**Six-axis robot arm for belt-grinding welds**

**Who needs it**
- Builders of grinding cells order it from our catalogue.
- Their customers dress weld seams by hand, which is heavy, dusty and uneven.
- The arm carries a powered abrasive belt head along the seam. It ships with its floor plate and the head.

**Performance**
- Reach 2.2 m, from the base axis to the wrist centre.
- Payload 150 kg at the tool flange, on top of the belt head.
- Base, shoulder and elbow at 90°/s or more; wrist axes at 130°/s or more.
- Base turns at least 150° each way.
- Tool turns at least 300° each way with power and air connected.

**Grinding**
- Belts 50 mm wide, at 25 m/s or more.
- Pressing force adjustable up to 300 N and steady within 10 N.
- The belt follows a seam that lies up to 8 mm off the programmed path, either way.
- The head comes off and goes on without hand tools.

**Size and mass**
- Base and floor plate within 1.3 × 1.0 m, sockets included.
- No more than 1,600 kg complete.

**Must fit**
- Concrete shop floor.
- Tool flange to ISO 9409-1-160; head mounting to ISO 9409-1-125.
- Our control cabinet: six servo drives at 400 V, a belt drive, and 24 V DC.
- Shop air at 6 bar.

**Safety and surroundings**
- Every axis holds its load when power fails.
- A fitter can free one axis at a time at the arm.
- Base, shoulder and elbow have hard end stops that arrest a run-on at full speed and load.
- Metal dust and grit stay out of gears and electrics.

**Volume**
- 400 a year. Processes and suppliers are open.

---

**What the load asks of each axis**

The worst case is the arm stretched out level. The flange is then 2.08 m from the shoulder. The payload gives 150 × 9.81 × 2.08 = 3.1 kNm, and a 45 kg head at 2.25 m adds 1.0. I estimate 485 kg of arm beyond the shoulder, which adds 4.5. The shoulder must hold about 8.6 kNm.

The elbow needs about 3.2 kNm. Axes 4 and 5 see about 0.5 kNm of weight with the wrist bent, and at most 0.3 from pressing (a cylinder's full 750 N × 0.40 m), so 0.8 in all.

**Links and their lengths**

The shoulder stands 320 mm ahead of the base axis. The lower arm is 975 mm, and the forearm 887 mm with a 200 mm rise. Reach is 320 + 975 + √(887² + 200²) = 2,204 mm.

A rod linkage could keep the elbow motor down at the shoulder. It would lock at its dead centre within half a turn, though, and I want 250° of elbow travel so that the head can work from above and below. The motor therefore sits on the elbow. Its 24 kg cost the shoulder only 0.23 kNm.

**A shoulder without a balancer**

A spring balancer would relieve axis 2, but it needs the space behind the shoulder where motor 1 stands. The alternative is torque. The motor used on axes 1 and 3 gives 24 × 258 × 0.88 = 5.4 kNm here, which is too little. A longer stack with 42 Nm gives 9.5 kNm, which holds the weight without a balancer, but may fall short when the arm also presses upward. The reducer's 13.7 kNm peak leaves at least 4.5 kNm for acceleration.

**Reducers where there is room, gears where cables pass**

Axes 1, 2, 3 and 6 use bought cycloidal reducers whose own bearings carry the joint.

| Axis | Ratio | Rated kNm | Peak kNm |
|---|---|---|---|
| 1 | 174 | 3.7 | 7.8 |
| 2 | 258 | 9.5 | 13.7 |
| 3 | 200 | 4.2 | 9.3 |
| 4 | 156 | 1.30 | 2.8 |
| 5 | 118 | 0.99 | 1.65 |
| 6 | 121 | 0.61 | 1.5 |

Axis 6 would need 0.38 kNm if the whole 195 kg hung 0.2 m off its axis.

At axis 4 the harness must run through the middle. In a reducer like the elbow's, the input stem fills the 34 mm bore. Three spur stages stand beside a hollow tube instead and leave it a 70 mm bore. Axis 5 uses the same pinion shafts and axles. Each shaft runs on an axle whose raceway lies 0.2 mm off centre. Turning the axle closes the mesh, and a cap then clamps it.

**Iron for the links**

The large links are ductile iron. Aluminium castings of the same section would bend about 2.4 times as far (70 against 170 GPa), and the mass limit leaves room for iron.

The lower arm is a closed box with 11 mm walls. At its narrowest it is 208 × 123 mm, and the full 13.7 kNm stresses it to about 50 MPa. The arm tube's 113 mm waist sees 9.3 kNm / 121 cm³ = 77 MPa at the elbow's peak.

**Pressing with air**

The arm could press through its own motors, but then hundreds of kilograms would have to follow each bump. In this head the contact wheel follows them instead, on a guided 40 mm air cylinder with ±10 mm of travel. A second cylinder keeps the belt tight and has ±25 mm, of which the contact stroke uses up to 18.

At 6 bar a cylinder gives at most 754 N, and 680 N in steady use. The belt pulls the contact wheel back with 1.5 to 1.8 times the tension cylinder's force, depending on the stroke. With 200 N on that cylinder, at least 680 − 1.8 × 200 = 320 N are left for the work with both slides level. The line of force passes within 2 mm of axis 6, so pressing hardly twists it.

A 200 mm drive wheel at 3,000 rpm runs the belt at 31 m/s.

**Cables and air**

One harness rises through reducer 1 inside a steel tube, climbs the outside of the lower arm where it can be replaced, and enters the forearm from behind. Axis 1 twists it 170° over 0.55 m, or 309°/m. Axis 4 twists its lines 300° over 0.78 m, or 385°/m. Each phase of the six axis motors is a separate screened single, which bears more twist than one thick cable.

Motor 6's lead rolls in a flat loop behind the wrist cover, so axis 5 bends it without twisting it. Air and power reach the head through a swivel with a slip ring. The tool changer is locked by a spring and freed by air.

**How the pieces are made**

Four hundred a year suits sand castings. They have 1.5° of draft, 3 mm of stock on machined faces, and openings that hold the cores. Bores for bearings and reducers are finished to H7. Gears are 16MnCr5: hobbed, case-hardened and ground on their flanks. Flat covers and brackets are laser-cut sheet. Buffers and the contact tyre are moulded rubber, and gaskets are die-cut.

**Assembly and service**

1. Frame, reducer 1, base and cable tube form the foot, which goes onto two guide pins in the anchored floor plate.
2. Motor 1, the lower arm with its two reducers, and motor 2 follow.
3. The forearm arrives with its tube and gears set. Motors 4 and 3 go on, then the wrist.
4. Harness, boards, covers and head come last.

Every gear room has oil plugs. Gauge holes master each axis.

**Check against the brief**

- Reach: met, 2,204 mm.
- Payload: not shown yet, as a margin of 3% rests on estimated masses. The shoulder needs 8.6 kNm at the budgeted mass and 9.2 at the summed one, against 9.5 rated. Pressing upward with 300 N at full reach with the full payload adds 0.7, which exceeds the rating at the summed mass. Axis 2 needs a motor of at least 9,900 / (258 × 0.88) = 44 Nm, or a lighter arm.
- Speeds: met, 110°/s on the main axes and at least 150°/s in the wrist. The highest winding voltage is 355 V of 400.
- Base turn: met, ±170°.
- Tool turn: met, ±360°.
- Belt: met, 50 mm at 31 m/s.
- Pressing force: missed in part. With both slides level, 300 N is reached by calculation, but only for short spells of grinding. Pressing upward, the contact slide's weight alone leaves 320 − 27 = 293 N, so the tension force must come down, if the belt's grip allows, or the contact cylinder must grow. The belt motor pulls 4.8 Nm / 0.1 m = 48 N continuously, which at a friction of 0.3 allows 160 N. Lasting 300 N needs at least 300 × 0.3 × 0.1 = 9 Nm. A grinding trial must settle the friction before the bigger motor is chosen; its weight and current, and the belt's grip, must be worked out. Steadiness within 10 N is missed at constant air pressure: with 200 N on the tension cylinder, the belt's pull changes by about 45 N over ±8 mm of stroke. Friction and the regulator add an estimated 7 N, and the weight of both slides, about 27 N each, must be offset by the pressure as the head tilts. The grinding drag, up to 300 × 0.3 = 90 N, changes the belt's pull by nearly as much again. The cabinet must correct the pressure by the belt drive's torque and by a stroke sensor on the contact cylinder, whose signal line needs one more pole in the tool socket and in the swivel's plug; a test must show what steadiness that gives.
- Seam error: met, ±10 mm.
- Head change without tools: met, as air frees the changer.
- Floor space: met, about 1.14 × 0.90 m.
- Mass: met by estimate. The budget is 1,235 kg, but the pieces add up to about 1,400, of 1,600 allowed. The shoulder then needs 9.2 kNm.
- Flange and air: met, ISO 9409-1-160-11-M12 and 6 bar.
- Floor: not worked out. Ten bonded M20 anchors hold the plate; their pull in a run-on, and the concrete it calls for, must be calculated before release.
- Cabinet: met for the six axes' present motors, and for 24 V at 4.2 A in all. A 44 Nm motor on axis 2 would take about 34 × 44 / 42 = 36 A, which its drive must be checked for. The belt motor now takes 3.3 A, and one of 9 Nm about 3.3 × 9 / 4.8 = 6.2 A; whether the cabinet's belt drive can feed it must be checked.
- Head mounting: met. The screws follow ISO 9409-1-125-6-M10, and the head hub's 80 mm spigot sits in the tool plate's 80 mm recess; the 63 mm pilot used inside the changer would not centre a standard head. The recess is 8 mm deep and would break 1 mm into the lock's bore in a 26 mm plate, so the plate is 34 mm thick and keeps a 7 mm floor.
- Release of one axis: met, with six buttons on the frame, as long as the cabinet supplies 24 V.
- Holding: to be tested. Every axis motor has a spring brake, and the shoulder's must hold 9,200 / 258 = 36 Nm.
- End stops: missed at the base and shoulder, to be tested at the elbow. A shoulder run-on is estimated at 250 kN and may yield the iron locally. Axis 1's pin has no buffer and may need replacing after a hit. The shoulder's dampers need more travel and the pin a damper of its own, both sized for a run-on's energy; the base has 20° of turn to spare for it.
- Dust: gaskets, lip seals and sealed cable entries are in place; to be tested.
- Volume: the processes suit 400 a year.

**Trade-offs and their open ends**

- Cable twist is within 5% of its estimated limits: 323°/m at axis 1 and 386°/m at axis 4. A life test must confirm them, or the free lengths must grow.
- Axes 4 to 6 have no hard stops. An overrun of axis 4 would overtwist its cables, so the cabinet must guard its range.
- The gear flanks carry only 0.05 mm for grinding, which the grinder must confirm.
- The diamond pins' 0.03 mm press fit needs a trial.
- The large castings' machined edges are deburred by hand.

**Open points**

The model below has none of these changes yet, and all five hold up its release, as does the floor anchors' calculation:

- Dampers at the base and shoulder
- Belt motor
- Stroke sensor
- Axis 2 motor, or a lighter arm
- Tension force, or a larger contact cylinder

design.py (build123d, millimetres) builds the pieces and their assembly, and ends with product, the parts list, where each made piece names the folder of its shop programs. Its other words: bodies: what moves as one, the first standing still; joins: how the copies of a body hold; joints: a tree, each at 0 in the pose drawn; stops: copies that meet at the end of a range; couples: gears, screws, belts and cables; order: each copy with the way it comes from, and how far; show: about six seconds of the product at work; stands: false if it is held, hung or bolted down; mounted: what a wall, door or bench holds; bends: pressed aside as the other moves; yearly: how many are made in a year; spec: the ratings, loads, sizes and flows of such a product; drives: what moves each axis; tools: tool points with their payload; harnesses: wires and cables with their ends, holds and runs, cut to length. Part 1 of 6:

FILE: design.py
"""Six-axis polishing robot arm, 2.2 m reach, with its floor plate and abrasive belt head."""

import functools
import math
from bisect import bisect
from itertools import accumulate
from typing import NamedTuple

from build123d import *


X, Y, Z = Vector(1, 0, 0), Vector(0, 1, 0), Vector(0, 0, 1)

# ---------------------------------------------------------------- skeleton
PLATE_T, PAD_SUNK = 50, 3
SHOULDER_X, SHOULDER_Z = 320, 680  # axis 2, from axis 1 and from the foot
LOWER_ARM = 975  # axis 2 to axis 3
ELBOW_RISE = 200  # axis 3 to axis 4
FOREARM = 887  # axis 3 to the wrist centre
FLANGE_X = 200  # wrist centre to the tool flange
HEAD_X = 353  # wrist centre to the head plate
HEAD_ROLL = 24  # the head, from the flange's dowel
POSE = {1: 0, 2: -9.5, 3: 18, 4: 107, 5: 70, 6: 0}  # degrees from the calibration pose
RANGE = {1: (-170, 170), 2: (-65, 140), 3: (-180, 70), 4: (-300, 300), 5: (-130, 130), 6: (-360, 360)}
SPEED = {1: 110, 2: 110, 3: 110, 4: 190, 5: 150, 6: 210}

# Each link has its origin on its own axis; in the calibration pose x points forward, y to the left and z up.
BASE = Pos(0, 0, PLATE_T - PAD_SUNK)
FRAME = BASE * Rot(0, 0, POSE[1])
LOWER = FRAME * Pos(SHOULDER_X, 0, SHOULDER_Z) * Rot(0, POSE[2], 0)
UPPER = LOWER * Pos(0, 0, LOWER_ARM) * Rot(0, POSE[3], 0)
WRIST = UPPER * Pos(FOREARM, 0, ELBOW_RISE) * Rot(POSE[4], 0, 0)
TILT = WRIST * Rot(0, POSE[5], 0)
DISC = TILT * Rot(POSE[6], 0, 0)
HEAD_ON_DISC = Plane((HEAD_X, 0, 0), x_dir=Z, z_dir=-X).location * Rot(0, 0, -HEAD_ROLL)
HEAD = DISC * HEAD_ON_DISC  # x toward the contact wheel, z toward the wrist

# ---------------------------------------------------------------- shop standards
DRAFT = 1.5
STOCK = 3  # on cast faces that are machined
PRINT = 40  # length of core prints
LEAD = 0.8  # lead-in of seats and spigots
PITCH = {3: 0.5, 4: 0.7, 5: 0.8, 6: 1, 8: 1.25, 10: 1.5, 12: 1.75, 16: 2, 20: 2.5, 24: 3}
CLEARANCE = {3: 3.4, 4: 4.5, 5: 5.5, 6: 6.6, 8: 9, 10: 11, 12: 13.5, 16: 17.5, 20: 22, 24: 25}
TAP_DRILL = {3: 2.5, 4: 3.3, 5: 4.2, 6: 5, 8: 6.8, 10: 8.5, 12: 10.2, 16: 14, 20: 17.5, 24: 21}
SPOT = {4: 8, 5: 10, 6: 11, 8: 15, 10: 18, 12: 20, 16: 26, 24: 48}
PLUG_PITCH, PLUG_LONG = {10: 1, 20: 1.5}, {10: 8, 20: 10}  # DIN 906
GASKET_T, GASKET_GAP = 1.5, 1.2
PRESS, LIGHT_PRESS, SHRINK, SLIP = 0.05, 0.03, 0.08, 0.02  # on the diameter
SHIM, END_FLOAT = 0.5, 0.2  # a shim is picked from 0.2 to 0.8 to set its bearings
GAUGE_D = {1: 10, 2: 10, 3: 10, 4: 6, 5: 6, 6: 6}  # mastering pins, by axis
CAP_HEAD = {3: (5.5, 2.5), 4: (7, 3), 5: (8.5, 4), 6: (10, 5), 8: (13, 6), 10: (16, 8), 12: (18, 10), 16: (24, 14), 20: (30, 17)}  # ISO 4762: head, key


# ---------------------------------------------------------------- sketches and bodies
def facing(origin, out):
    """The plane through origin that looks along out; its x is the link's x, or y if it looks along x."""
    across = Y if abs(out.X) > 0.99 else X
    return Plane(origin, x_dir=across - out * across.dot(out), z_dir=out)


def polar(radius, angle, centre=(0, 0)):
    return centre[0] + radius * math.cos(math.radians(angle)), centre[1] + radius * math.sin(math.radians(angle))


def spots(plane, points):
    return [plane.from_local_coords(tuple(p)) for p in points]


def ring(plane, pcd, count, first=0):
    return spots(plane, [polar(pcd / 2, first + 360 * k / count) for k in range(count)])


def grid(plane, xs, ys):
    return spots(plane, [(x, y) for x in xs for y in ys])


def point(place, *at):
    return (place * Pos(*at)).position


def way(place, *along):
    return point(place, *along) - place.position


def both_sides(half):
    """Corners on the -y side, followed by their mirror images."""
    return [*half, *[(x, -y, *r) for x, y, *r in reversed(half) if y]]


def outline(corners):
    """A sketch through corners (x, y) or (x, y, radius); a negative radius is a chamfer."""
    if sum(a[0] * b[1] - a[1] * b[0] for a, b in zip(corners, [*corners[1:], corners[0]])) < 0:
        corners = corners[::-1]
    points, bends, edges = [Vector(*c[:2]) for c in corners], [], []
    for k, at in enumerate(points):
        size = corners[k][2] if len(corners[k]) > 2 else 0
        back, on = (points[k - 1] - at).normalized(), (points[(k + 1) % len(points)] - at).normalized()
        half = math.radians(back.get_angle(on)) / 2
        reach = size / math.tan(half) if size > 0 else -size
        crown = [at + (back + on).normalized() * (size / math.sin(half) - size)] if size > 0 else []
        bends.append([at + back * reach, *crown, at + on * reach])
    for before, bend in zip([bends[-1], *bends], bends):
        for run in ([before[-1], bend[0]], bend):
            if (run[-1] - run[0]).length > 1e-6:
                edges.append(Edge.make_three_point_arc(*run) if len(run) == 3 else Edge.make_line(*run))
    with BuildSketch() as sketch:
        make_face(edges)
    return sketch.sketch


def oblong(x0, x1, y0, y1, radius=0):
    return outline([(x0, y0, radius), (x1, y0, radius), (x1, y1, radius), (x0, y1, radius)])


def centred(size, radius):
    return oblong(-size[0] / 2, size[0] / 2, -size[1] / 2, size[1] / 2, radius)


def hull(circles, grow=0):
    """A sketch whose edge runs like a belt round circles (x, y, radius), which are listed anticlockwise."""
    circles = [(x, y, r + grow) for x, y, r in circles]
    pairs = list(zip(circles, [*circles[1:], circles[0]]))
    normals = [math.degrees(math.atan2(b[1] - a[1], b[0] - a[0]) - math.acos((a[2] - b[2]) / math.dist(a[:2], b[:2]))) for a, b in pairs]
    with BuildSketch() as sketch:
        with BuildLine():
            for k, (a, b) in enumerate(pairs):
                start, end = normals[k - 1], normals[k]
                ThreePointArc(polar(a[2], start, a), polar(a[2], start + (end - start) % 360 / 2, a), polar(a[2], end, a))
                Line(polar(a[2], end, a), polar(b[2], end, b))
        make_face()
    return sketch.sketch


def disc(d, centre=(0, 0)):
    with BuildSketch() as sketch:
        with Locations(centre):
            Circle(d / 2)
    return sketch.sketch


def along_edge(plane, sketch, count):
    """Evenly spaced points on a sketch's edge, half a step to each side of its x axis."""
    edge = sketch.face().outer_wire()
    first = edge.param_at_point(edge.closest_points((1e5, 0, 0))[0])
    return spots(plane, [edge.position_at((first + (k + 0.5) / count) % 1) for k in range(count)])


def spun(corners, plane=Plane.XY):
    """Corners (radius, height) revolved about the plane's normal."""
    with BuildPart() as part:
        with BuildSketch(Plane.XZ):
            add(outline(corners))
        revolve(axis=Axis.Z)
    return plane * part.part


def pad(sketch, plane, up, down=0, edge=0, draft=DRAFT):
    """A sketch extruded from a plane with draft, up and down, with its far edges rounded."""
    with BuildPart() as part:
        extrude(sketch, amount=up, taper=draft)
        if down:
            add(pad(sketch, Plane.XY, down, draft=draft).mirror(Plane.XY))
        if edge:
            levels = part.edges().group_by(Axis.Z)
            fillet(levels[-1] + (levels[0] if down else []), edge)
    return plane * part.part


def oval(x, y0, y1, high, n):
    """A section across x, y0 to y1 wide and high to each side; n: 2 an ellipse, 6 nearly square. Both halves lean in by twice the draft."""
    y, half, edges = (y0 + y1) / 2, (y1 - y0) / 2, []
    lean = min(math.tan(math.radians(2 * DRAFT)) * high, 0.6 * half)
    turns = [k * math.pi / 400 for k in range(401)]
    rise = [abs(math.sin(t)) ** (2 / n) if 0 < k < 400 else 0 for k, t in enumerate(turns)]
    for side in (high, -high):
        fine = [Vector(x, y + (half - lean * r) * math.copysign(abs(math.cos(t)) ** (2 / n), math.cos(t)), side * r) for t, r in zip(turns, rise)]
        run = [0, *accumulate((b - a).length for a, b in zip(fine, fine[1:]))]
        steps = [(bisect(run, s := run[-1] * k / 16) - 1, s) for k in range(1, 16)]
        points = [fine[0], *(fine[i] + (fine[i + 1] - fine[i]) * ((s - run[i]) / (run[i + 1] - run[i])) for i, s in steps), fine[-1]]
        ways = [Vector(0, -lean, sign * side).normalized() * (run[-1] / 16) for sign in (1, -1)]
        edges.append(Edge.make_spline(points, ways, parameters=list(range(17)), scale=False))
    return Wire(edges)


def boxy(x, y0, y1, high, r0, r1):
    """A section across x with straight sides and round corners."""
    return facing((x, 0, 0), X) * outline([(y0, -high, r0), (y1, -high, r1), (y1, high, r1), (y0, high, r0)]).face().outer_wire()


def body(rows, section, plane=Plane.XY, count=24):
    """A smooth solid along x. Its sections stand at even steps on curves that pass through the rows and never overshoot them."""
    steps = [math.hypot(b[0] - a[0], max(abs(v - u) for u, v in zip(a[1:4], b[1:4]))) for a, b in zip(rows, rows[1:])]
    rates = [[(v - u) / h for u, v in zip(a, b)] for a, b, h in zip(rows, rows[1:], steps)]
    slopes = [rates[0], *([2 * p * q / (p + q) if p * q > 0 else 0 for p, q in zip(a, b)] for a, b in zip(rates, rates[1:])), rates[-1]]
    wires = []
    for i in range(count):
        s, k = i * sum(steps) / (count - 1), 0
        while k < len(steps) - 1 and s > steps[k]:
            s, k = s - steps[k], k + 1
        t, h = s / steps[k], steps[k]
        ends = zip(rows[k], rows[k + 1], slopes[k], slopes[k + 1])
        row = [(1 + 2 * t) * (1 - t) ** 2 * a + t * (1 - t) ** 2 * h * p + t * t * (3 - 2 * t) * b + t * t * (t - 1) * h * q for a, b, p, q in ends]
        wires.append(plane * section(*row))
    return Solid.make_loft(wires)


def rod(d, z0, z1, plane=Plane.XY):
    return Solid.make_cylinder(d / 2, z1 - z0, plane.offset(z0))


def folded(t, length, width, legs, corner=6):
    """A sheet that lies on z = 0 from x = 0 to length, with a leg of this height, or none, bent up at each end."""
    left, right = legs
    outer = [*([(0, left), (0, 0, 2 * t)] if left else [(0, 0)]), *([(length, 0, 2 * t), (length, right)] if right else [(length, 0)])]
    inner = [*([(length - t, right), (length - t, t, t)] if right else [(length, t)]), *([(t, t, t), (t, left)] if left else [(0, t)])]
    with BuildPart() as part:
        extrude(Plane.XZ * outline(outer + inner), amount=width / 2, both=True)
        fillet([e for e in part.edges().filter_by(GeomType.LINE) if abs(e.length - t) < 0.01], corner)
    return part.part


# ---------------------------------------------------------------- machined features
class Bolts(NamedTuple):
    """A bolted joint: points on the joint face, the side of the heads, thread, screw length, and the thickness under the heads."""
    name: str
    at: list
    out: Vector
    m: int
    length: int
    grip: float

    def placed(self, place):
        return self._replace(at=[point(place, p) for p in self.at], out=way(place, self.out))

    def seen_from(self, place):
        return self.placed(place.inverse())

    def heads(self, link):
        return [link * facing(p + self.out * self.grip, self.out).location for p in self.at]


class Holes(NamedTuple):
    """Holes that reach depth below their points and pass what lies above them. kind: drill, flat (a flat bottom), ream or tap."""
    name: str
    at: list
    out: Vector
    d: float
    depth: float
    above: float = 0
    kind: str = "drill"
    pitch: float = 0

    def cutters(self):
        return [rod(self.d, -self.depth, self.above + 0.5, facing(p, self.out)) for p in self.at]


class Seat(NamedTuple):
    """A round seat with a lead-in, opened out from a rough hole. Without a lead-in it is a clearance or a round face."""
    name: str
    at: Vector
    out: Vector
    d: float
    depth: float
    rough: float = 0
    lead: float = LEAD
    stock: float = 0

    def cutters(self):
        r = self.d / 2
        mouth = [(r, -self.lead), (r + self.lead + 0.5, 0.5)] if self.lead else [(r, self.stock + 0.5)]
        return [spun([(0, -self.depth), (r, -self.depth), *mouth, (0, mouth[-1][1])], facing(self.at, self.out))]


class Flat(NamedTuple):
    """An open face: the stock above a rectangle about a point comes off."""
    name: str
    at: Vector
    out: Vector
    wide: float
    high: float
    stock: float = STOCK
    corner: float = 12

    def cutters(self):
        return [pad(oblong(-self.wide / 2, self.wide / 2, -self.high / 2, self.high / 2, self.corner), facing(self.at, self.out), self.stock + 0.5, draft=0)]


class Slot(NamedTuple):
    """A round-ended slot, for a key (DIN 6885 A) or a pin."""
    name: str
    at: Vector
    out: Vector
    wide: float
    long: float
    depth: float
    along: Vector = Z

    def cutters(self):
        ends = [(side * (self.long - self.wide) / 2, 0, self.wide / 2) for side in (-1, 1)]
        return [pad(hull(ends), Plane(self.at, x_dir=self.along, z_dir=self.out).offset(-self.depth), self.depth + 0.5, draft=0)]


class Nose(NamedTuple):
    """The end of a bar that lies along x, rounded about a point."""
    name: str
    at: Vector
    out: Vector
    d: float
    depth: float

    def cutters(self):
        return (facing(self.at, self.out) * (Solid.make_box(self.d, 2 * self.d, self.depth, Plane((0, -self.d, -self.depth))) - rod(self.d, -self.depth, 0))).solids()


class BackFace(NamedTuple):
    """The back of a round flange, faced from its rim down to the diameter d."""
    name: str
    at: Vector
    out: Vector
    d: float
    rim: float
    stock: float = STOCK + 1

    def cutters(self):
        return [spun([(self.d / 2, 0), (self.rim / 2 + 1, 0), (self.rim / 2 + 1, -self.stock), (self.d / 2, -self.stock)], facing(self.at, self.out))]


class Spigot(NamedTuple):
    """A round spigot with a lead-in: the stock above it comes off, and all that stands round it, out to a rim."""
    name: str
    at: Vector
    out: Vector
    d: float
    high: float
    rim: float
    stock: float = STOCK

    def cutters(self):
        r, rim, top = self.d / 2, self.rim / 2, self.high + self.stock + 0.5
        return [spun([(0, self.high), (r, self.high, -LEAD), (r, 0), (rim, 0), (rim, top), (0, top)], facing(self.at, self.out))]


def faced(name, at, out, d, rough=0, stock=STOCK):
    return Seat(name, Vector(at), out, d, 0, rough, 0, stock)


def threaded(name, at, out, m, depth, above=0, fine=0, drilled=0):
    pitch = fine or PITCH[m]
    return [Holes(name, at, out, m - fine if fine else TAP_DRILL[m], drilled or depth + 3 * pitch, above), Holes(name, at, out, m, depth, above, "tap", pitch)]


def tapped(bolts, through=0):
    return threaded(bolts.name, bolts.at, bolts.out, bolts.m, math.ceil((through or bolts.length - bolts.grip) + 2 * PITCH[bolts.m]))


def cleared(bolts, sunk=0, spot=0):
    """Clearance holes, with counterbores or spot faces that are sunk so deep."""
    seats = [Holes(bolts.name, bolts.at, bolts.out, spot or SPOT[bolts.m], -bolts.grip, bolts.grip + sunk, "flat")] if sunk else []
    return [*seats, Holes(bolts.name, bolts.at, bolts.out, CLEARANCE[bolts.m], 0.5, bolts.grip)]


def dowelled(name, at, out, d, depth, above=0, drilled=0):
    return [Holes(name, at, out, d - 0.2, drilled or depth + 0.3, above), Holes(name, at, out, d, depth, above, "ream")]


def gauged(n, at, out, depth):
    """A mastering hole. In the calibration pose those of axis n's two links take one pin, or on axes 4 and 6 a gauge with two."""
    return dowelled(f"axis {n} gauge hole", [at], out, GAUGE_D[n], depth, 2)


def ported(mouths, m, wall, deep=0):
    """Oil holes for taper plugs."""
    return [hole for mouth in mouths for hole in threaded("oil plug", [mouth.origin], mouth.z_dir, m, deep or min(m, 16), 1, PLUG_PITCH[m], wall)]


def machine(builder, *features):
    """Cuts the features from the part that is being built. The piece keeps their list for the shop."""
    add([cutter for feature in features for cutter in feature.cutters()], mode=Mode.SUBTRACT)
    builder.part.features = features


# ---------------------------------------------------------------- gear teeth and keys
FLANK_GRADE, FLANK_CROWN = 4, 0.008  # ISO 1328; the flanks are ground after hardening, and then run true to their seats within 0.02
# As shares of the module: each gear's teeth are thinned, and the wrist's eccentric axles set their meshes in until 0.007 x module of play is left.
BACKLASH, SET_IN, PRESSURE_ANGLE = 0.04, 0.1, 20
KEY = {19: (6, 6, 3.5), 22: (6, 6, 3.5), 32: (10, 8, 5), 36: (8, 7, 4), 49: (10, 8, 5), 105: (28, 16, 10)}  # DIN 6885 width, height and depth of seat; the hollow 36 and 49 take small keys


class Gear(NamedTuple):
    module: float
    teeth: int
    z0: float
    z1: float
    shift: float = 0

    @property
    def r(self):
        return self.module * self.teeth / 2

    @property
    def tip(self):
        return self.r + (1 + self.shift) * self.module

    @property
    def backlash(self):
        return BACKLASH * self.module

    def involute(self, count):
        """Points up the working flank, as radius and angle from the middle of its gap."""
        pressure = math.radians(PRESSURE_ANGLE)
        base, gap = self.r * math.cos(pressure), ((math.pi / 4 - self.shift * math.tan(pressure)) * self.module + self.backlash / 2) / self.r
        low, high = math.tan(pressure) - (1.1 - self.shift) * self.module / math.sin(pressure) / base, math.sqrt((self.tip / base) ** 2 - 1)
        rolls = [low + (high - low) * k / count for k in range(1, count + 1)]
        return [(base * math.hypot(1, roll), math.degrees(gap + roll - math.atan(roll) - math.tan(pressure) + pressure)) for roll in rolls]


def toothed(gear):
    """Involute teeth with hobbed roots, and a gap on the x axis."""
    m, r, step, deep = gear.module, gear.r, 360 / gear.teeth, (1.05 - gear.shift) * gear.module

    def root(angle):
        slide = deep / math.tan(math.radians(angle))
        x, y = polar(0.2 * m, -angle, (slide, r - deep))
        return math.hypot(x, y), math.degrees(math.atan2(x, y) - (slide - 0.19 * m - gear.backlash / 2) / r)

    foot = [root(a) for a in (90, 50, 32)]
    flank, edges = [foot[-1], root(24), *gear.involute(6)], []
    for k in range(gear.teeth):
        for side in (-1, 1):
            arc, curve = ([Vector(polar(radius, k * step + side * a)) for radius, a in run] for run in (foot, flank))
            edges += [Edge.make_three_point_arc(*arc), Edge.make_spline(curve)]
        for radius, middle, half in ((foot[0][0], k * step, foot[0][1]), (gear.tip, (k + 0.5) * step, step / 2 - flank[-1][1])):
            edges.append(Edge.make_three_point_arc(*(polar(radius, middle + a) for a in (-half, 0, half))))
    return Solid.extrude(Plane.XY.offset(gear.z0) * Face(Wire(edges)), Z * (gear.z1 - gear.z0))


def meshing(wheel, centre, turn, pinion, at):
    """The angle at which a pinion's teeth stand in the gaps of a wheel."""
    line = math.degrees(math.atan2(at[1] - centre[1], at[0] - centre[0]))
    return line + 180 - (180 - (line - turn) * wheel.teeth) / pinion.teeth


def keyway_top(bore):
    return bore / 2 + KEY[bore][1] - KEY[bore][2] + 0.3


def keyed_bore(bore, z0, z1):
    r = bore / 2
    hole = spun([(0, z0), (r + LEAD, z0), (r, z0 + LEAD), (r, z1 - LEAD), (r + LEAD, z1), (0, z1)])
    return [hole, pad(oblong(0, keyway_top(bore), -KEY[bore][0] / 2, KEY[bore][0] / 2), Plane.XY.offset(z0), z1 - z0, draft=0)]


def keyseat(shaft, z, long):
    return Slot("keyseat", Vector(shaft / 2, 0, z), X, KEY[shaft][0], long, KEY[shaft][2])


def make_key(seat):
    with BuildPart() as key:
        with BuildSketch(facing(seat.at, X).offset(-seat.depth)):
            SlotOverall(seat.long - 0.2, seat.wide, rotation=90)
        extrude(amount=KEY[2 * seat.at.X][1])
    return key.part


# ---------------------------------------------------------------- standard parts
class Bearing(NamedTuple):
    name: str
    d: float
    od: float
    wide: float
    grams: float


BALL_6204 = Bearing("sealed deep groove ball bearing 6204-2RS, 20x47x14", 20, 47, 14, 106)
BALL_61818 = Bearing("sealed deep groove ball bearing 61818-2RS, greased for life, 90x115x13", 90, 115, 13, 280)
CROSSED_9016 = Bearing("crossed roller bearing with one-piece rings, 90x130x16, static rating 45 kN", 90, 130, 16, 750)
TAPER_32022 = Bearing("tapered roller bearing 32022, 110x170x38", 110, 170, 38, 3050)
TAPER_32024 = Bearing("tapered roller bearing 32024, 120x180x38", 120, 180, 38, 3300)
DIAMOND_LAND, DIAMOND_PLAY = {6: 1, 10: 2.5, 12: 2.5}, 0.04  # lands as DIN 6321 C, by diameter
SEAL_90, SEAL_160 = (90, 110, 8), (160, 190, 15)  # DIN 3760 form AS; each runs on a hardened, plunge-ground land
SLEEVE_T, SLEEVE_L = 3, 20  # a wear sleeve is that land on iron
CLAMP_W, CLAMP_L, CLAMP_H, CLAMP_SCREWS = 92, 30, 46, 76
CLAMP_MAIN, CLAMP_SIDE = -10, 19  # where the two bores lie
CLAMP_BORES = {"trunk": (33, 11.5), "large": (26, 11.5), "small": (17, 12)}
CLIP_BORE, CLIP_W, CLIP_T, CLIP_REACH = 13, 15, 2, 15.5  # DIN 3016; the band and its rubber are drawn as one
CLIP_BOLT = Bolts("clip screw", [Vector()], Z, 6, 10, CLIP_T)
ENTRY_PLATE_T = 22
ENTRY_PLATES = {"trunk": ((118, 64), 12, (48, 21)), "small": ((118, 118), 36, (43, 43))}  # size, corners, screws


def make_screw(m, length):
    head, key = CAP_HEAD[m]
    with BuildPart() as screw:
        add(spun([(0, -length), (m / 2, -length, -min(0.6, m / 8)), (m / 2, 0), (head / 2, 0), (head / 2, m, -m / 10), (0, m)]))
        with BuildSketch(Plane.XY.offset(m)):
            RegularPolygon(key / 2, 6, major_radius=False)
        extrude(amount=-0.55 * m, mode=Mode.SUBTRACT)
    return screw.part


def make_hex_bolt(m, length):
    with BuildPart() as bolt:
        with BuildSketch():
            RegularPolygon(0.75 * m, 6, major_radius=False)
        extrude(amount=0.625 * m)
        add(spun([(0, -length), (m / 2, -length, -0.6), (m / 2, 0), (0, 0)]))
    return bolt.part


def make_set_screw(m, length):
    with BuildPart() as screw:
        add(spun([(0, -length), (m / 2, -length, -m / 6), (m / 2, 0), (0, 0)]))
        with BuildSketch():
            RegularPolygon(m / 4, 6, major_radius=False)
        extrude(amount=-m / 2, mode=Mode.SUBTRACT)
    return screw.part


def make_hexagon(m, flats, high):
    """A nut, or a spacer that is tapped through."""
    with BuildPart() as nut:
        with BuildSketch():
            RegularPolygon(flats / 2, 6, major_radius=False)
            Circle(m / 2, mode=Mode.SUBTRACT)
        extrude(amount=high)
    return nut.part


def make_ring(d, od, z0, z1):
    with BuildPart() as part:
        add(spun([(d / 2, z0), (od / 2, z0), (od / 2, z1), (d / 2, z1)]))
    return part.part


def make_dowel(d, length):
    with BuildPart() as pin:
        add(spun([(0, 0), (d / 2, 0, -d / 10), (d / 2, length, -d / 10), (0, length)]))
    return pin.part


def make_diamond_dowel(d, length):
    """Its lower half is round and pressed in. The upper half bears on two lands only, and leaves its hole free to lie 0.1 off along x."""
    r, shank, land = (d - DIAMOND_PLAY) / 2, (d + LIGHT_PRESS) / 2, DIAMOND_LAND[d] / 2
    edge = math.sqrt(r**2 - land**2)
    with BuildPart() as pin:
        add(spun([(0, length / 2), (r, length / 2), (r, length, -d / 10), (0, length)]))
        extrude(outline(both_sides([(-0.7 * r, 0), (-land, -edge), (-land, -d), (land, -d), (land, -edge), (0.7 * r, 0)])), amount=length, mode=Mode.INTERSECT)
        add(spun([(0, 0), (shank, 0, -d / 10), (shank, length / 2), (0, length / 2)]))
    return pin.part


def diamond_on(at, locator, length, out=Z):
    """A diamond dowel stands across the line to the round dowel or pilot that places the piece, so that it only keeps it from turning."""
    return Plane(at - out * (length / 2), x_dir=(at - locator).project_to_plane(Plane.XY), z_dir=out).location


def make_plug(m):
    with BuildPart() as plug:
        add(spun([(0, 2 - PLUG_LONG[m]), (m / 2, 2 - PLUG_LONG[m], -0.6), (m / 2, 2, -0.6), (0, 2)]))
        with BuildSketch(Plane.XY.offset(2)):
            RegularPolygon(m / 4, 6, major_radius=False)
        extrude(amount=-0.35 * m, mode=Mode.SUBTRACT)
    return plug.part


def make_race(bearing, inner):
    """One ring of a rolling bearing. Balls are drawn as one with the outer ring, tapered rollers with the inner."""
    r, s, w = bearing.d / 2, (bearing.od - bearing.d) / 2, bearing.wide
    with BuildPart() as race:
        if "tapered" not in bearing.name:
            seat, land = (r, r + 0.34 * s) if inner else (r + s, r + 0.34 * s + 0.02)
            add(spun([(seat, 0, -0.3), (seat, w, -0.3), (land, w), (land, 0.7 * w), (land - 0.12 * s, 0.6 * w), (land - 0.12 * s, 0.4 * w), (land, 0.3 * w), (land, 0)]))
        elif inner:
            add(spun([(r, 0.5, -0.4), (r + 0.25 * s, 0.5), (r + 0.6 * s, 0.1 * w), (r + 0.85 * s, 0.75 * w), (r + 0.45 * s, w), (r, w, -0.6)]))
        else:
            add(spun([(r + 0.6 * s + 0.02, 0), (r + s, 0, -0.6), (r + s, 0.75 * w), (r + 0.85 * s + 0.02, 0.75 * w), (r + 0.6 * s + 0.02, 0.1 * w)]))
    return race.part


def make_seal(d, od, wide):
    r, s = d / 2, (od - d) / 2
    with BuildPart() as seal:
        add(spun([(r + 1, 0), (r + s, 0, -0.5), (r + s, wide, -0.5), (r + s - 2, wide), (r + s - 2, 2.5), (r + 3, 2.5), (r + 3, wide - 2), (r + 1, wide - 2), (r, wide - 3), (r, wide - 5), (r + 1, 3)]))
    return seal.part


def make_sleeve(d):
    r = d / 2
    with BuildPart() as sleeve:
        add(spun([(r - SLEEVE_T, 0, -0.5), (r, 0), (r, SLEEVE_L, -1.5), (r - SLEEVE_T, SLEEVE_L)]))
    return sleeve.part


def make_end_seal(d, wide):
    with BuildPart() as cap:
        add(spun([(0, 0), (d / 2, 0, -0.5), (d / 2, wide), (d / 2 - 2, wide), (d / 2 - 2, 2), (0, 2)]))
    return cap.part


def make_o_ring(d, cord):
    with BuildPart() as part:
        Torus((d + cord) / 2, cord / 2)
    return part.part


def make_clamp(size):
    """A split twin clamp for the harness and the tool lines, which run along y."""
    with BuildPart() as clamp:
        extrude(Plane.XZ * outline([(-CLAMP_W / 2, 0), (CLAMP_W / 2, 0), (CLAMP_W / 2, CLAMP_H, 18), (-CLAMP_W / 2, CLAMP_H, 18)]), amount=CLAMP_L / 2, both=True)
        for x, d in zip((CLAMP_MAIN, CLAMP_SIDE), CLAMP_BORES[size]):
            add(spun([(0, 0), (d / 2 + 1.5, 0), (d / 2, 3), (d / 2, CLAMP_L - 3), (d / 2 + 1.5, CLAMP_L), (0, CLAMP_L)], facing((x, -CLAMP_L / 2, CLAMP_H / 2), Y)), mode=Mode.SUBTRACT)
        machine(clamp, *cleared(CLAMP_BOLTS, CLAMP_H))
    return clamp.part


CLAMP_BOLTS = Bolts("clamp screws", ring(Plane.XY, CLAMP_SCREWS, 2), Z, 6, 40, 33)


def make_clip():
    """A P-clip; the bundle runs along y."""
    eye = (CLIP_REACH, CLIP_BORE / 2 + CLIP_T)
    with BuildPart() as clip:
        extrude(Plane.XZ * (oblong(-7, CLIP_REACH + 3, 0, CLIP_T) + disc(CLIP_BORE + 2 * CLIP_T - 0.2, eye) - disc(CLIP_BORE + 0.1, eye)), amount=CLIP_W / 2, both=True)
        fillet(clip.edges().filter_by(Axis.Z).group_by(Axis.X)[0], 6)
        machine(clip, *cleared(CLIP_BOLT))
    return clip.part


def entry_bolts(size):
    x, y = ENTRY_PLATES[size][2]
    return Bolts("entry plate screws", grid(Plane.XY, (-x, x), (-y, y)), Z, 6, 25, 14)


def make_entry_plate(size):
    """A split cable entry plate: its rubber inserts grip and seal the harness and the tool lines, which run along z."""
    with BuildPart() as plate:
        add(pad(centred(*ENTRY_PLATES[size][:2]), Plane.XY, ENTRY_PLATE_T, edge=3, draft=0))
        for x, d in zip((CLAMP_MAIN, CLAMP_SIDE), CLAMP_BORES[size]):
            add(spun([(0, 0), (d / 2 + 1.5, 0), (d / 2, 3), (d / 2, ENTRY_PLATE_T - 3), (d / 2 + 1.5, ENTRY_PLATE_T), (0, ENTRY_PLATE_T)], facing((x, 0, 0), Z)), mode=Mode.SUBTRACT)
        machine(plate, *cleared(entry_bolts(size), ENTRY_PLATE_T))
    return plate.part


# ---------------------------------------------------------------- servo motors: flange on z = 0, shaft toward -z
class Motor(NamedTuple):
    name: str
    grams: float
    flange: float
    across: float
    length: float
    spigot: float
    pcd: float
    m: int
    shaft: float
    shaft_long: float
    stack: float

    @property
    def bolts(self):
        return Bolts("motor screws", ring(Plane.XY, self.pcd, 4, 45), Z, self.m, {8: 25, 12: 35}[self.m], 1.5 * self.m)


# At the axes' top speeds the windings make 290, 355, 334, 336, 201 and 326 V of the drives' 400. Axis 2 has no balancer: its motor's stack is longer in step with its torque.
BIG_MOTOR = Motor("AC servo motor 400 V, 24 / 75 Nm at 16 / 50 A, 91 V per 1000 rpm, to 4000 rpm, 5 kW mean and 10 kW for a move, with 24 V brake, resolver and PTC", 24000, 180, 174, 270, 114.3, 200, 12, 32, 79, 80)
SHOULDER_MOTOR = BIG_MOTOR._replace(name="AC servo motor 400 V, 42 / 110 Nm at 34 / 89 A, 75 V per 1000 rpm, to 5000 rpm, 8 kW mean and 22 kW for a move, with 24 V brake, resolver and PTC", grams=29000, stack=140)
WRIST_MOTOR = Motor("AC servo motor 400 V, 9.5 / 30 Nm at 8.5 / 27 A, 68 V per 1000 rpm, to 5000 rpm, 2 kW mean and 5 kW for a move, with ground and crowned pinion, 24 V brake, resolver and PTC", 10000, 130, 126, 205, 110, 145, 8, 32, 31, 90)
DISC_MOTOR = Motor("AC servo motor 400 V, 5.7 / 16 Nm at 4.5 / 13 A, 77 V per 1000 rpm, to 5000 rpm, 1.2 kW mean and 3 kW for a move, with 24 V brake, resolver and PTC", 7000, 114, 112, 200, 95, 130, 8, 19, 40, 88)
BELT_MOTOR = Motor("sensorless synchronous motor 400 V 1.5 kW, 4.8 / 14 Nm, 3000 rpm", 6500, 130, 126, 150, 110, 145, 8, 22, 58, 66)
SPIGOT_LONG, SPIGOT_CORD, SPIGOT_GROOVE = 8, 2.5, 2
SET_SCREW, SET_SCREW_Z = {32: (6, 8), 19: (4, 4)}, -32  # ISO 4026, by shaft; the key carries the torque
MOTOR_PINION = Gear(1.5, 12, -WRIST_MOTOR.shaft_long - 20, -WRIST_MOTOR.shaft_long, 0.4)  # its shank is pressed into the motor's shaft right up to the teeth
SOCKET_OUT = 22  # of a round socket
OUTLET_D = 40  # the pad round motor 6's lead
FLAT_SOCKETS = {"Mega-Fit 2x4": ((24.7, 13.5), 11, 5.7, 4), "Micro-Fit 2x6": ((19.5, 7.5), 6, 3, 6)}  # mouth, depth, pitch, and pins in each of two rows


def on_flank(motor, y, z, out=SOCKET_OUT):
    return facing((motor.across / 2 + out, y, z), X)


# Power: M23 with 6 poles, 630 V 30 A, or Mega-Fit, 600 V 23 A. Resolver, PTC and brake have a plug of their own.
BIG_SOCKETS = {"power": ("M23 6", on_flank(BIG_MOTOR, 18, 232)), "signal": ("M23 12", on_flank(BIG_MOTOR, -18, 232))}
MOTOR_SOCKETS = {
    1: BIG_SOCKETS, 2: {**BIG_SOCKETS, "second power": ("M23 6", on_flank(BIG_MOTOR, 0, 194))}, 3: BIG_SOCKETS,
    4: {name: (plug, facing((0, y, WRIST_MOTOR.length + SOCKET_OUT), Z)) for name, plug, y in (("power", "M23 6", 22), ("signal", "M23 12", -22))},
    5: {"power": ("Mega-Fit 2x4", on_flank(WRIST_MOTOR, 0, 172, 0)), "signal": ("Micro-Fit 2x6", on_flank(WRIST_MOTOR, 0, 142, 0))},
    6: {"lead": ("lead", on_flank(DISC_MOTOR, 0, 78, 0))}, "belt": {"power": ("M23 6", on_flank(BELT_MOTOR, 0, 112))}}


def motor_inside(motor):
    """Bore, outside and ends of the rings inside a motor."""
    d, long = motor.across, motor.length
    return {"stator": (0.5 * d, 0.86 * d, 0.12 * long, 0.12 * long + motor.stack), "brake": (motor.shaft + 6, 0.7 * d, 0.73 * long, 0.83 * long), "resolver": (motor.shaft + 4, 52, 0.85 * long, 0.92 * long)}


def set_screw_on(motor):
    return facing((0, (motor.shaft - SLIP) / 2 + SET_SCREW[motor.shaft][1], SET_SCREW_Z), Y)


def set_screw_hole(motor, hub_r):
    return threaded("set screw", [Vector(0, hub_r, SET_SCREW_Z)], Y, SET_SCREW[motor.shaft][0], hub_r - motor.shaft / 2 + 3)


def make_motor_case(motor, n):
    half, long, t, r = motor.across / 2, motor.length, motor.bolts.grip, motor.spigot / 2
    journal, wound = motor.shaft / 2 + 1.53, 0.14 * long + motor.stack
    with BuildPart() as case:
        with BuildSketch():
            Rectangle(motor.flange, motor.flange)
            Circle(motor.pcd / 2 + 1.25 * motor.m, mode=Mode.INTERSECT)
        extrude(amount=t)
        for z0, z1, under in ((t, t + 14, 0), (t + 14, 0.6 * long, 4), (0.6 * long, long - 13, 0), (long - 13, long - 12, 1), (long - 12, long, 0)):  # shield, stator, brake housing, seam, cover
            with BuildSketch(Plane.XY.offset(z0)):
                RegularPolygon(half - under, 8, major_radius=False, rotation=22.5)
                fillet(vertices(), 10)
            extrude(amount=z1 - z0)
        chamfer(case.edges().group_by(Axis.Z)[-1], 3)
        with PolarLocations(half - 7, 8, 22.5):
            add(rod(8, long, long + 1.5))  # cover screws
        with PolarLocations(1.08 * half - 5.6, 8, 22.5):
            add(rod(9, t + 14, 0.6 * long))  # ribs
        add(spun([(0, 0), (r, 0), (r, -2.3), (r - SPIGOT_GROOVE, -2.3), (r - SPIGOT_GROOVE, -5.7), (r, -5.7), (r, -SPIGOT_LONG, -LEAD), (0, -SPIGOT_LONG)]))
        rooms = [(journal, -SPIGOT_LONG), (journal, 0.1 * long), (0.86 * half, 0.1 * long), (0.86 * half, wound), (journal, wound), (journal, 0.7 * long), (0.7 * half, 0.7 * long)]
        add(spun([(0, -SPIGOT_LONG), *rooms, (0.7 * half, 0.83 * long), (26, 0.83 * long), (26, 0.94 * long), (0, 0.94 * long)]), mode=Mode.SUBTRACT)
        for plug, mouth in MOTOR_SOCKETS[n].values():
            if plug in FLAT_SOCKETS:
                size, deep, pitch, pins = FLAT_SOCKETS[plug]
                extrude(mouth * centred(size, 0), amount=-deep, mode=Mode.SUBTRACT)
                with Locations(mouth), GridLocations(pitch, pitch, pins, 2):
                    add(rod(1, -deep, -1))
            elif plug == "lead":
                add(rod(OUTLET_D, -5, 0, mouth))
                add(rod(26, -3, 0, mouth), mode=Mode.SUBTRACT)
            else:  # M23
                add(spun([(0, -SOCKET_OUT - 2), (17, -SOCKET_OUT - 2), (17, 4 - SOCKET_OUT), (11.5, 4 - SOCKET_OUT), (11.5, 0), (9.5, 0), (9.5, -12), (7.5, -12), (7.5, -1), (0, -1)], mouth))
        machine(case, *cleared(motor.bolts))
    return case.part


def make_rotor(motor):
    r, long, magnets = motor.shaft / 2, motor.length, 0.25 * motor.across - 1
    with BuildPart() as rotor:
        add(spun([(0, -motor.shaft_long), (r - SLIP / 2, -motor.shaft_long, -LEAD), (r - SLIP / 2, -18), (r + 1.5, -18), (r + 1.5, 0.92 * long), (0, 0.92 * long)]))
        add([rod(2 * r + 12, 0.1 * long + 0.05, 0.14 * long + motor.stack - 0.05), rod(2 * magnets, *motor_inside(motor)["stator"][2:])])
        if motor == BELT_MOTOR:
            machine(rotor, bought_threads(DRIVE_BOLT))
        else:
            add(rod(0.64 * motor.across, 0.71 * long, 0.73 * long - 0.3))  # brake disc
        if motor == WRIST_MOTOR:
            add(toothed(MOTOR_PINION))
        else:
            add(make_key(keyseat(motor.shaft, -motor.shaft_long / 2 - 9, motor.shaft_long - 22)))
    return rotor.part


def motor_seat(motor, place, rough):
    bolts = motor.bolts.placed(place)
    return [Seat("motor spigot H7", place.position, bolts.out, motor.spigot, SPIGOT_LONG + 1, rough), *tapped(bolts)]


# ---------------------------------------------------------------- cycloidal reducers: carrier face on z = 0
class Reducer(NamedTuple):
    ratio: float
    grams: float
    carrier: float
    nose: float
    od: float
    spigot: float
    flange: tuple
    spigot_long: float
    length: float
    bore: float
    carrier_bolts: Bolts

    @property
    def name(self):
        return f"cycloidal reducer, {self.od} mm, ratio {self.ratio}, with main bearings, seal and input gear"

    @property
    def bearing(self):
        """Bore, outside and faces of each main bearing."""
        section = round(0.07 * self.carrier)
        return self.carrier - 2 * section, self.carrier, 0, section

    @property
    def bearings_at(self):
        return min(32, 0.4 * self.length), self.flange[1] + self.spigot_long - self.bearing[3] - 4

    @property
    def seal(self):
        return self.carrier, self.carrier + 18, 10


REDUCER_GAP = 12  # carrier face to the case
PILOT_PLAY = 0.06  # h7 in H7, on the diameter
REDUCER = {
    1: Reducer(48, 88000, 340, 384, 440, 380, (40, 70), 43, 125, 130, Bolts("carrier screws", ring(Plane.XY, 290, 16, 11.25), -Z, 16, 45, 23)),
    2: Reducer(258, 92000, 305, 346, 395, 340, (70, 110), 18, 160, 34, Bolts("carrier screws", ring(Plane.XY, 268, 16, 11.25), -Z, 16, 50, 25)),
    3: Reducer(200, 40000, 215, 250, 295, 245, (60, 95), 14, 131, 34, Bolts("carrier screws", [p for a in (-24, -8, 8, 24) for p in ring(Plane.XY, 176, 4, a)], -Z, 12, 70, 50)),
    6: Reducer(121, 7400, 124, 150, 196, 145, (18, 40), 8, 60, 30, Bolts("disc screws", ring(Plane.XY, 76, 8), -Z, 10, 30, 13)),
}
FACE_RING = {1: 200, 2: 200, 3: 152, 6: 44}  # bore of the O-ring that keeps the oil from the carrier's screws
CENTRE_GEAR_FACE, CENTRE_GEAR_SPIGOT = 133, 110


def bought_threads(bolts):
    """Tapped holes of a bought unit."""
    return Holes(bolts.name, bolts.at, bolts.out, bolts.m, bolts.length - bolts.grip + 2 * PITCH[bolts.m], kind="tap", pitch=PITCH[bolts.m])


def make_reducer_case(n, through, threads=None):
    size = REDUCER[n]
    (z0, z1), (front, back), c, section = size.flange, size.bearings_at, size.carrier / 2, size.bearing[3]
    end, lip, pilot = z1 + size.spigot_long, REDUCER_GAP + size.seal[2], (size.spigot - PILOT_PLAY) / 2
    outside = [(size.nose / 2, REDUCER_GAP, -1.5), (size.nose / 2, z0), (size.od / 2, z0, -1.5), (size.od / 2, z1, -1.5), (pilot, z1), (pilot, end, -LEAD)]
    inside = [(c, end), (c, back), (c - section / 2, back), (c - section / 2, front + section), (c, front + section), (c, front), (c + 1, front), (c + 1, lip), (size.seal[1] / 2, lip), (size.seal[1] / 2, REDUCER_GAP)]
    with BuildPart() as case:
        add(spun(outside + inside))
        add(make_ring(size.spigot - 2 * SPIGOT_GROOVE, size.spigot, end - 5.7, end - 2.3), mode=Mode.SUBTRACT)
        if n == 2:  # an end cap steadies the long input shaft
            add(spun([(0, size.length + 1), (c - 5, size.length + 1), (c - 5, end - 3), (c, end - 3), (c, end), (c - 3, end), (c - 3, size.length + 4, -1), (0, size.length + 4)]))
        machine(case, *cleared(through), *([bought_threads(threads)] if threads else []))
    return case.part


def make_carrier(n):
    size = REDUCER[n]
    c, pilot, waist = size.carrier / 2, (size.carrier - PILOT_PLAY) / 2, size.bearing[0] / 2 - 0.02
    front, back = size.bearings_at[0] - 0.02, size.bearings_at[1] + size.bearing[3] + 0.02
    with BuildPart() as carrier:
        add(spun([(size.bore / 2, 0), (pilot, 0, -LEAD), (pilot, REDUCER_GAP - 1), (c, REDUCER_GAP), (c, front - 1), (c - 4, front), (waist, front), (waist, back), (c - 6, back), (c - 8, size.length, -1), (size.bore / 2, size.length)]))
        add(make_ring(FACE_RING[n] - 0.9, FACE_RING[n] + 2 * SPIGOT_CORD + 0.9, 0, SPIGOT_GROOVE), mode=Mode.SUBTRACT)
        if n == 1:
            add([rod(170, size.length - 14.05, size.length), rod(size.bore + 10, 0, 26.05)], mode=Mode.SUBTRACT)
        machine(carrier, bought_threads(size.carrier_bolts))
    return carrier.part


def make_input_gear(motor, reach):
    """A sleeve on the motor's shaft, and a stem whose end drives the reducer's planets."""
    r, end = motor.shaft / 2, -motor.shaft_long - 2
    with BuildPart() as gear:
        add(spun([(0, -18), (1.5 * r, -18, -1), (1.5 * r, end - 6, -2), (r, end - 6), (r, -reach, -1), (0, -reach)]))
        add(keyed_bore(motor.shaft, end, -18), mode=Mode.SUBTRACT)
        machine(gear, *set_screw_hole(motor, 1.5 * r))
    return gear.part


def make_centre_gear():
    bore, top = REDUCER[1].bore / 2 - 0.03, REDUCER[1].length - 14
    with BuildPart() as gear:
        add(spun([(48, 20), (bore + 4, 20), (bore + 4, 26), (bore, 26), (bore, top), (82, top), (82, CENTRE_GEAR_FACE), (CENTRE_GEAR_SPIGOT / 2 - 0.01, CENTRE_GEAR_FACE), (CENTRE_GEAR_SPIGOT / 2 - 0.01, CENTRE_GEAR_FACE + 11, -LEAD), (48, CENTRE_GEAR_FACE + 11)]))
        machine(gear, bought_threads(WHEEL_1_BOLTS))
    return gear.part


# ---------------------------------------------------------------- rubber dampers
DAMPER_L, DAMPER_W, DAMPER_T, ARM_DAMPER_T = 50, 44, 36, 22  # 90 Shore A; a stop's damper gives 24 before its lug meets the screw
DAMPER_BOLTS = Bolts("damper screw", [Vector()], Z, 8, 16, 4)
BUSH_D, BUSH_FLANGE_Z = 11, 3  # the screw is tightened on a steel bush
LUG_T, SHOULDER_LUG_T, EAR_T, EAR_PAST = 50, 70, 34, 27


def make_damper(thick=DAMPER_T):
    with BuildPart() as damper:
        add(pad(centred((DAMPER_L, DAMPER_W), 7), Plane.XY, thick, edge=3, draft=2))
        add(spun([(0, 0), (BUSH_D / 2 - 0.3, 0), (BUSH_D / 2 - 0.15, BUSH_FLANGE_Z), (8, BUSH_FLANGE_Z), (9, thick), (0, thick)]), mode=Mode.SUBTRACT)
    return damper.part


def make_damper_bush():
    with BuildPart() as bush:
        add(spun([(4.2, 0), (BUSH_D / 2, 0), (BUSH_D / 2, BUSH_FLANGE_Z), (7.5, BUSH_FLANGE_Z), (7.5, DAMPER_BOLTS.grip), (4.2, DAMPER_BOLTS.grip)]))
    return bush.part


def stop_faces(centre, radius, y, angles, lug=LUG_T):
    """Where the two dampers of a joint sit: each looks at the other link's lug, which stops 1 mm short of it at the end of the range."""
    back, lean = lug / 2 + DAMPER_T + 1, math.tan(math.radians(DRAFT))
    return [Pos(centre) * Rot(0, a, 0) * Plane((side * back, y, radius), x_dir=Z, z_dir=(-side, -lean, 0)).location for a, side in zip(angles, (-1, 1))]


def stop_ear(seat, up, inward):
    """The cast ear behind a damper, drawn from the parting."""
    root = point(seat, 0, 0, -EAR_T / 2)
    half = EAR_T / 2 - seat.position.Y * math.tan(math.radians(DRAFT))
    return pad(oblong(-inward, 29, -half, half, 9), Plane((root.X, 0, root.Z), x_dir=way(seat, X), z_dir=Y), up, EAR_PAST - seat.position.Y, edge=3)


# ---------------------------------------------------------------- floor plate and base
PLATE_PLAN = [(-430, -385, 20), (-150, -385), (-90, -450, 12), (475, -450, -100)]
ANCHOR_BOLTS = Bolts("anchor holes", spots(Plane.XY, both_sides([(-400, -352), (-70, -397), (114, -397), (298, -412), (425, -192)])), Z, 20, 240, PLATE_T)
LEVELLING_AT = spots(Plane.XY.offset(PLATE_T), both_sides([(-6, -398), (53, -398), (171, -398), (425, 0)]))
BASE_PARTING, BASE_TOP, BASE_WALL = 22, 203, 10
SKIRT_R, SHOULDER_R, DECK_R, SKIRT_H, DECK_UNDER = 340, 322, 250, 150, 170
BASE_RIBS, RIB_STEP, RIB_W = 19, 15, 46
FOOT_H, FOOT_HALF, FOOT_CORNER, FOOT_TIP, FOOT_POCKET = 55, 112, 422, 534, 350
FOOT_BOLTS = Bolts("foot bolts", [p for a in (37.5, 52.5) for p in ring(Plane.XY, 800, 4, a)], Z, 24, 100, FOOT_H + 4)
FOOT_PADS_AT, FOOT_PAD = grid(Plane.XY, (-285, 285), (-285, 285)), 180  # milled in one set-up, level with each other within 0.2
GUIDE_PINS_AT, GUIDE_HOLE, GUIDE_PLAY = ring(Plane.XY, 976, 4, 45), 16, 0.1
GUIDE_SHANK, GUIDE_HEAD_H, GUIDE_TAPER = (12, 20), 16, (3, 9)
GUIDE_SLOT = Slot("guide slot", GUIDE_PINS_AT[2], -Z, GUIDE_HOLE, GUIDE_HOLE + 6, GUIDE_HEAD_H + 2, GUIDE_PINS_AT[0].normalized())  # one pin places the base, the one in this slot only turns it
FOOT_HOLES_AT = [p for a in (42, 48) for p in ring(Plane.XY, 920, 4, a)]
DRAIN_HOLES = Holes("drain holes", ring(Plane.XY.offset(BASE_TOP), 410, 4, 45), Z, 9, BASE_TOP - DECK_UNDER + 3)  # the base is open below
BOX_TOP, BOX_REAR = 172, -632
BOX_PLAN = [(BOX_REAR, -265, 18), (-462, -265, 25), (-408, -178, 25), (-200, -178)]
BOX_ROOM = [(BOX_REAR + 22, -252, 14), (-467, -252, 18), (-413, -167, 30), (-200, -167)]
BOX_MOUTH = [(BOX_REAR + 30, -236, 14), (-478, -236, 14), (-428, -156, 14)]
LID_PLAN, LID_T = [(BOX_REAR + 4, -261, 14), (-464, -261, 21), (-410, -174, 29), (-348, -174, 8)], 3
LID_ON = Pos(0, 0, BOX_TOP)
LID_BOLTS = Bolts("lid screws", spots(Plane.XY, both_sides([(-615, -85), (-612, -246), (-474, -248), (-364, -158), (-364, 0)])), Z, 6, 12, LID_T + GASKET_GAP)
PANEL_ON = Pos(BOX_REAR, 0, BASE_PARTING) * Rot(0, DRAFT, 0) * facing((0, 0, 72), -X).location
PANEL_SIZE, PANEL_WINDOW, PANEL_T = (352, 124), (300, 84), 4
PANEL_BOLTS = Bolts("connector plate screws", grid(Plane.XY, (-164, -55, 55, 164), (-53, 53)), Z, 6, 16, PANEL_T + GASKET_GAP)
PANEL_FACE = Plane.XY.offset(PANEL_T + GASKET_GAP)
SOCKET_AT = {name: Pos(x, 0, PANEL_T + GASKET_GAP) for name, x in {"power": 17, "signal": 112, "tool": -78}.items()}
AIR_INLETS_AT, ARM_HOSE_D = grid(PANEL_FACE, [-120], (-16, 16)), 5
POWER_SOCKET_BOLTS = Bolts("power socket screws", grid(Plane.XY, (-65, 65), (-16, 16)), Z, 4, 8, 4)  # bulkhead housing, size 24 B
ROUND_SOCKET_BOLTS = Bolts("round socket screws", grid(Plane.XY, (-12.5, 12.5), (-12.5, 12.5)), Z, 4, 8, 4)
SOCKET_BOLTS = {name: (POWER_SOCKET_BOLTS if name == "power" else ROUND_SOCKET_BOLTS).placed(at) for name, at in SOCKET_AT.items()}
EARTH_BOLT = Bolts("earth screw", [Vector(-500, 110, 50)], Z, 6, 12, 1)
STOP_R, STOP_LUG_H, STOP_LUG_W = 272, 240, 60
BULKHEAD_ON, BULKHEAD_T, BULKHEAD_WINDOW = Plane((-410, 0, 93), x_dir=-Y, z_dir=-X).location, 14, (76, 50)  # keeps dust out of the connector box
OIL_DRAIN, OIL_DRAIN_DEEP, SUMP_R = facing((298, 0, 177), X), 236, 68  # drilled in from the front recess to the lowest place of reducer 1
GAUGE_1_XY, GAUGE_BOSS_TOP = (154, 204), 200
REDUCER_1_ON = Pos(0, 0, 195)
CARRIER_1_BOLTS = REDUCER[1].carrier_bolts.placed(REDUCER_1_ON)


def make_floor_plate():
    with BuildPart() as plate:
        extrude(outline(both_sides(PLATE_PLAN)), amount=PLATE_T)
        machine(plate, *[Flat("foot pad", point(BASE, p), Z, FOOT_PAD, FOOT_PAD, PAD_SUNK) for p in FOOT_PADS_AT],
                *cleared(ANCHOR_BOLTS), *tapped(FOOT_BOLTS.placed(BASE), PLATE_T), *threaded("levelling screws", LEVELLING_AT, Z, 16, PLATE_T + 4),
                *dowelled("guide pins", [point(BASE, p) for p in GUIDE_PINS_AT[::2]], Z, GUIDE_SHANK[0], PLATE_T))
    return plate.part

def make_guide_pin():
    shank, head, (slim, long) = (GUIDE_SHANK[0] + LIGHT_PRESS) / 2, (GUIDE_HOLE - GUIDE_PLAY) / 2, GUIDE_TAPER
    with BuildPart() as pin:
        add(spun([(0, -GUIDE_SHANK[1]), (shank, -GUIDE_SHANK[1], -LEAD), (shank, 0), (head, 0), (head, GUIDE_HEAD_H - long), (head - slim, GUIDE_HEAD_H), (0, GUIDE_HEAD_H)]))
    return pin.part


def make_anchor():
    """What stands above the floor of a bonded anchor: stud, washer and nut."""
    m = ANCHOR_BOLTS.m
    with BuildPart() as anchor:
        add(spun([(0, 0), (m / 2, 0), (m / 2, PLATE_T), (m, PLATE_T), (m, PLATE_T + 3), (m / 2, PLATE_T + 3), (m / 2, PLATE_T + 22, -1.5), (0, PLATE_T + 22)]))
        with BuildSketch(Plane.XY.offset(PLATE_T + 3)):
            RegularPolygon(0.75 * m, 6, major_radius=False)
        extrude(amount=0.8 * m)
    return anchor.part


def base_foot():
    """A bolting lug between two sloping cheeks."""
    parting = Plane.XY.offset(BASE_PARTING)
    with BuildPart() as foot:
        add(pad(outline(both_sides([(270, -FOOT_HALF), (FOOT_CORNER, -FOOT_HALF, 50), (FOOT_TIP, 0, 30)])), parting, SKIRT_H - 12 - BASE_PARTING))
        slope = outline([(FOOT_POCKET - 30, SKIRT_H + 38), (FOOT_CORNER + 14, FOOT_H + 1, 40), (600, FOOT_H + 1), (600, SKIRT_H + 38)])
        extrude(Plane.XZ * slope, amount=200, both=True, mode=Mode.SUBTRACT)
        fillet([e for f in foot.faces() if f.normal_at().Z > 0.5 for e in f.edges() if abs(e.center().Y) > 20 or e.center().X > 500], 7)
        pocket = pad(oblong(FOOT_POCKET - 14, 640, 19 - FOOT_HALF, FOOT_HALF - 19, 18), facing((0, 0, SKIRT_H + 30), -Z), SKIRT_H + 28.5 - FOOT_H, edge=8, draft=3)
        add(pocket, mode=Mode.SUBTRACT)
        add(pad(hull([(396, -52, 42), (486, 0, 24), (396, 52, 42)]), facing((0, 0, BASE_PARTING), -Z), BASE_PARTING + STOCK, draft=5))
    return foot.part


def base_rib():
    with BuildPart() as rib:
        add(pad(oblong(220, SHOULDER_R - 3, -RIB_W / 2 - 4, RIB_W / 2 + 4, 12), Plane.XY.offset(120), 90, draft=4))
        split(bisect_by=Plane((DECK_R, 0, BASE_TOP), z_dir=(0.42, 0, 1)), keep=Keep.BOTTOM)
        split(bisect_by=Plane.XY.offset(BASE_TOP - 1), keep=Keep.BOTTOM)
    return rib.part


@functools.cache
def base_skin():
    parting, seat, floor = Plane.XY.offset(BASE_PARTING), REDUCER[1].carrier / 2 - STOCK, REDUCER_1_ON.position.Z + STOCK
    with BuildPart() as skin:
        add(spun([(0, BASE_PARTING), (SKIRT_R, BASE_PARTING), (SHOULDER_R, SKIRT_H + 4, 16), (DECK_R - 9, BASE_TOP, 20), (seat, BASE_TOP), (seat - 1, floor), (0, floor)]))
        add(pad(outline(both_sides(BOX_PLAN)), parting, BOX_TOP + STOCK - BASE_PARTING))
        with PolarLocations(0, BASE_RIBS, -RIB_STEP * (BASE_RIBS // 2), RIB_STEP * BASE_RIBS):  # none over the connector box
            add(base_rib())
        with PolarLocations(0, 4, 45):
            add(base_foot())
        add(pad(oblong(-STOP_R - 36, -STOP_R + 22, -STOP_LUG_W / 2, STOP_LUG_W / 2, 10), Plane.XY.offset(SKIRT_H), STOP_LUG_H - SKIRT_H, edge=5))
        add(pad(oblong(244, 318, -30, 30, 14), Plane.XY.offset(100).rotated((0, 0, 22.5)), 100, edge=5))  # pad for a spirit level
        for boss in (disc(40, GAUGE_1_XY), oblong(236, 304, -22, 22, 6)):
            add(pad(boss, Plane.XY.offset(SKIRT_H), GAUGE_BOSS_TOP - SKIRT_H, edge=3))
        add(pad(oblong(296, 380, -44, 44, 14), facing((0, 0, 215), -Z), 150, edge=8, draft=3), mode=Mode.SUBTRACT)  # recess in the front of the skirt
    return skin.part
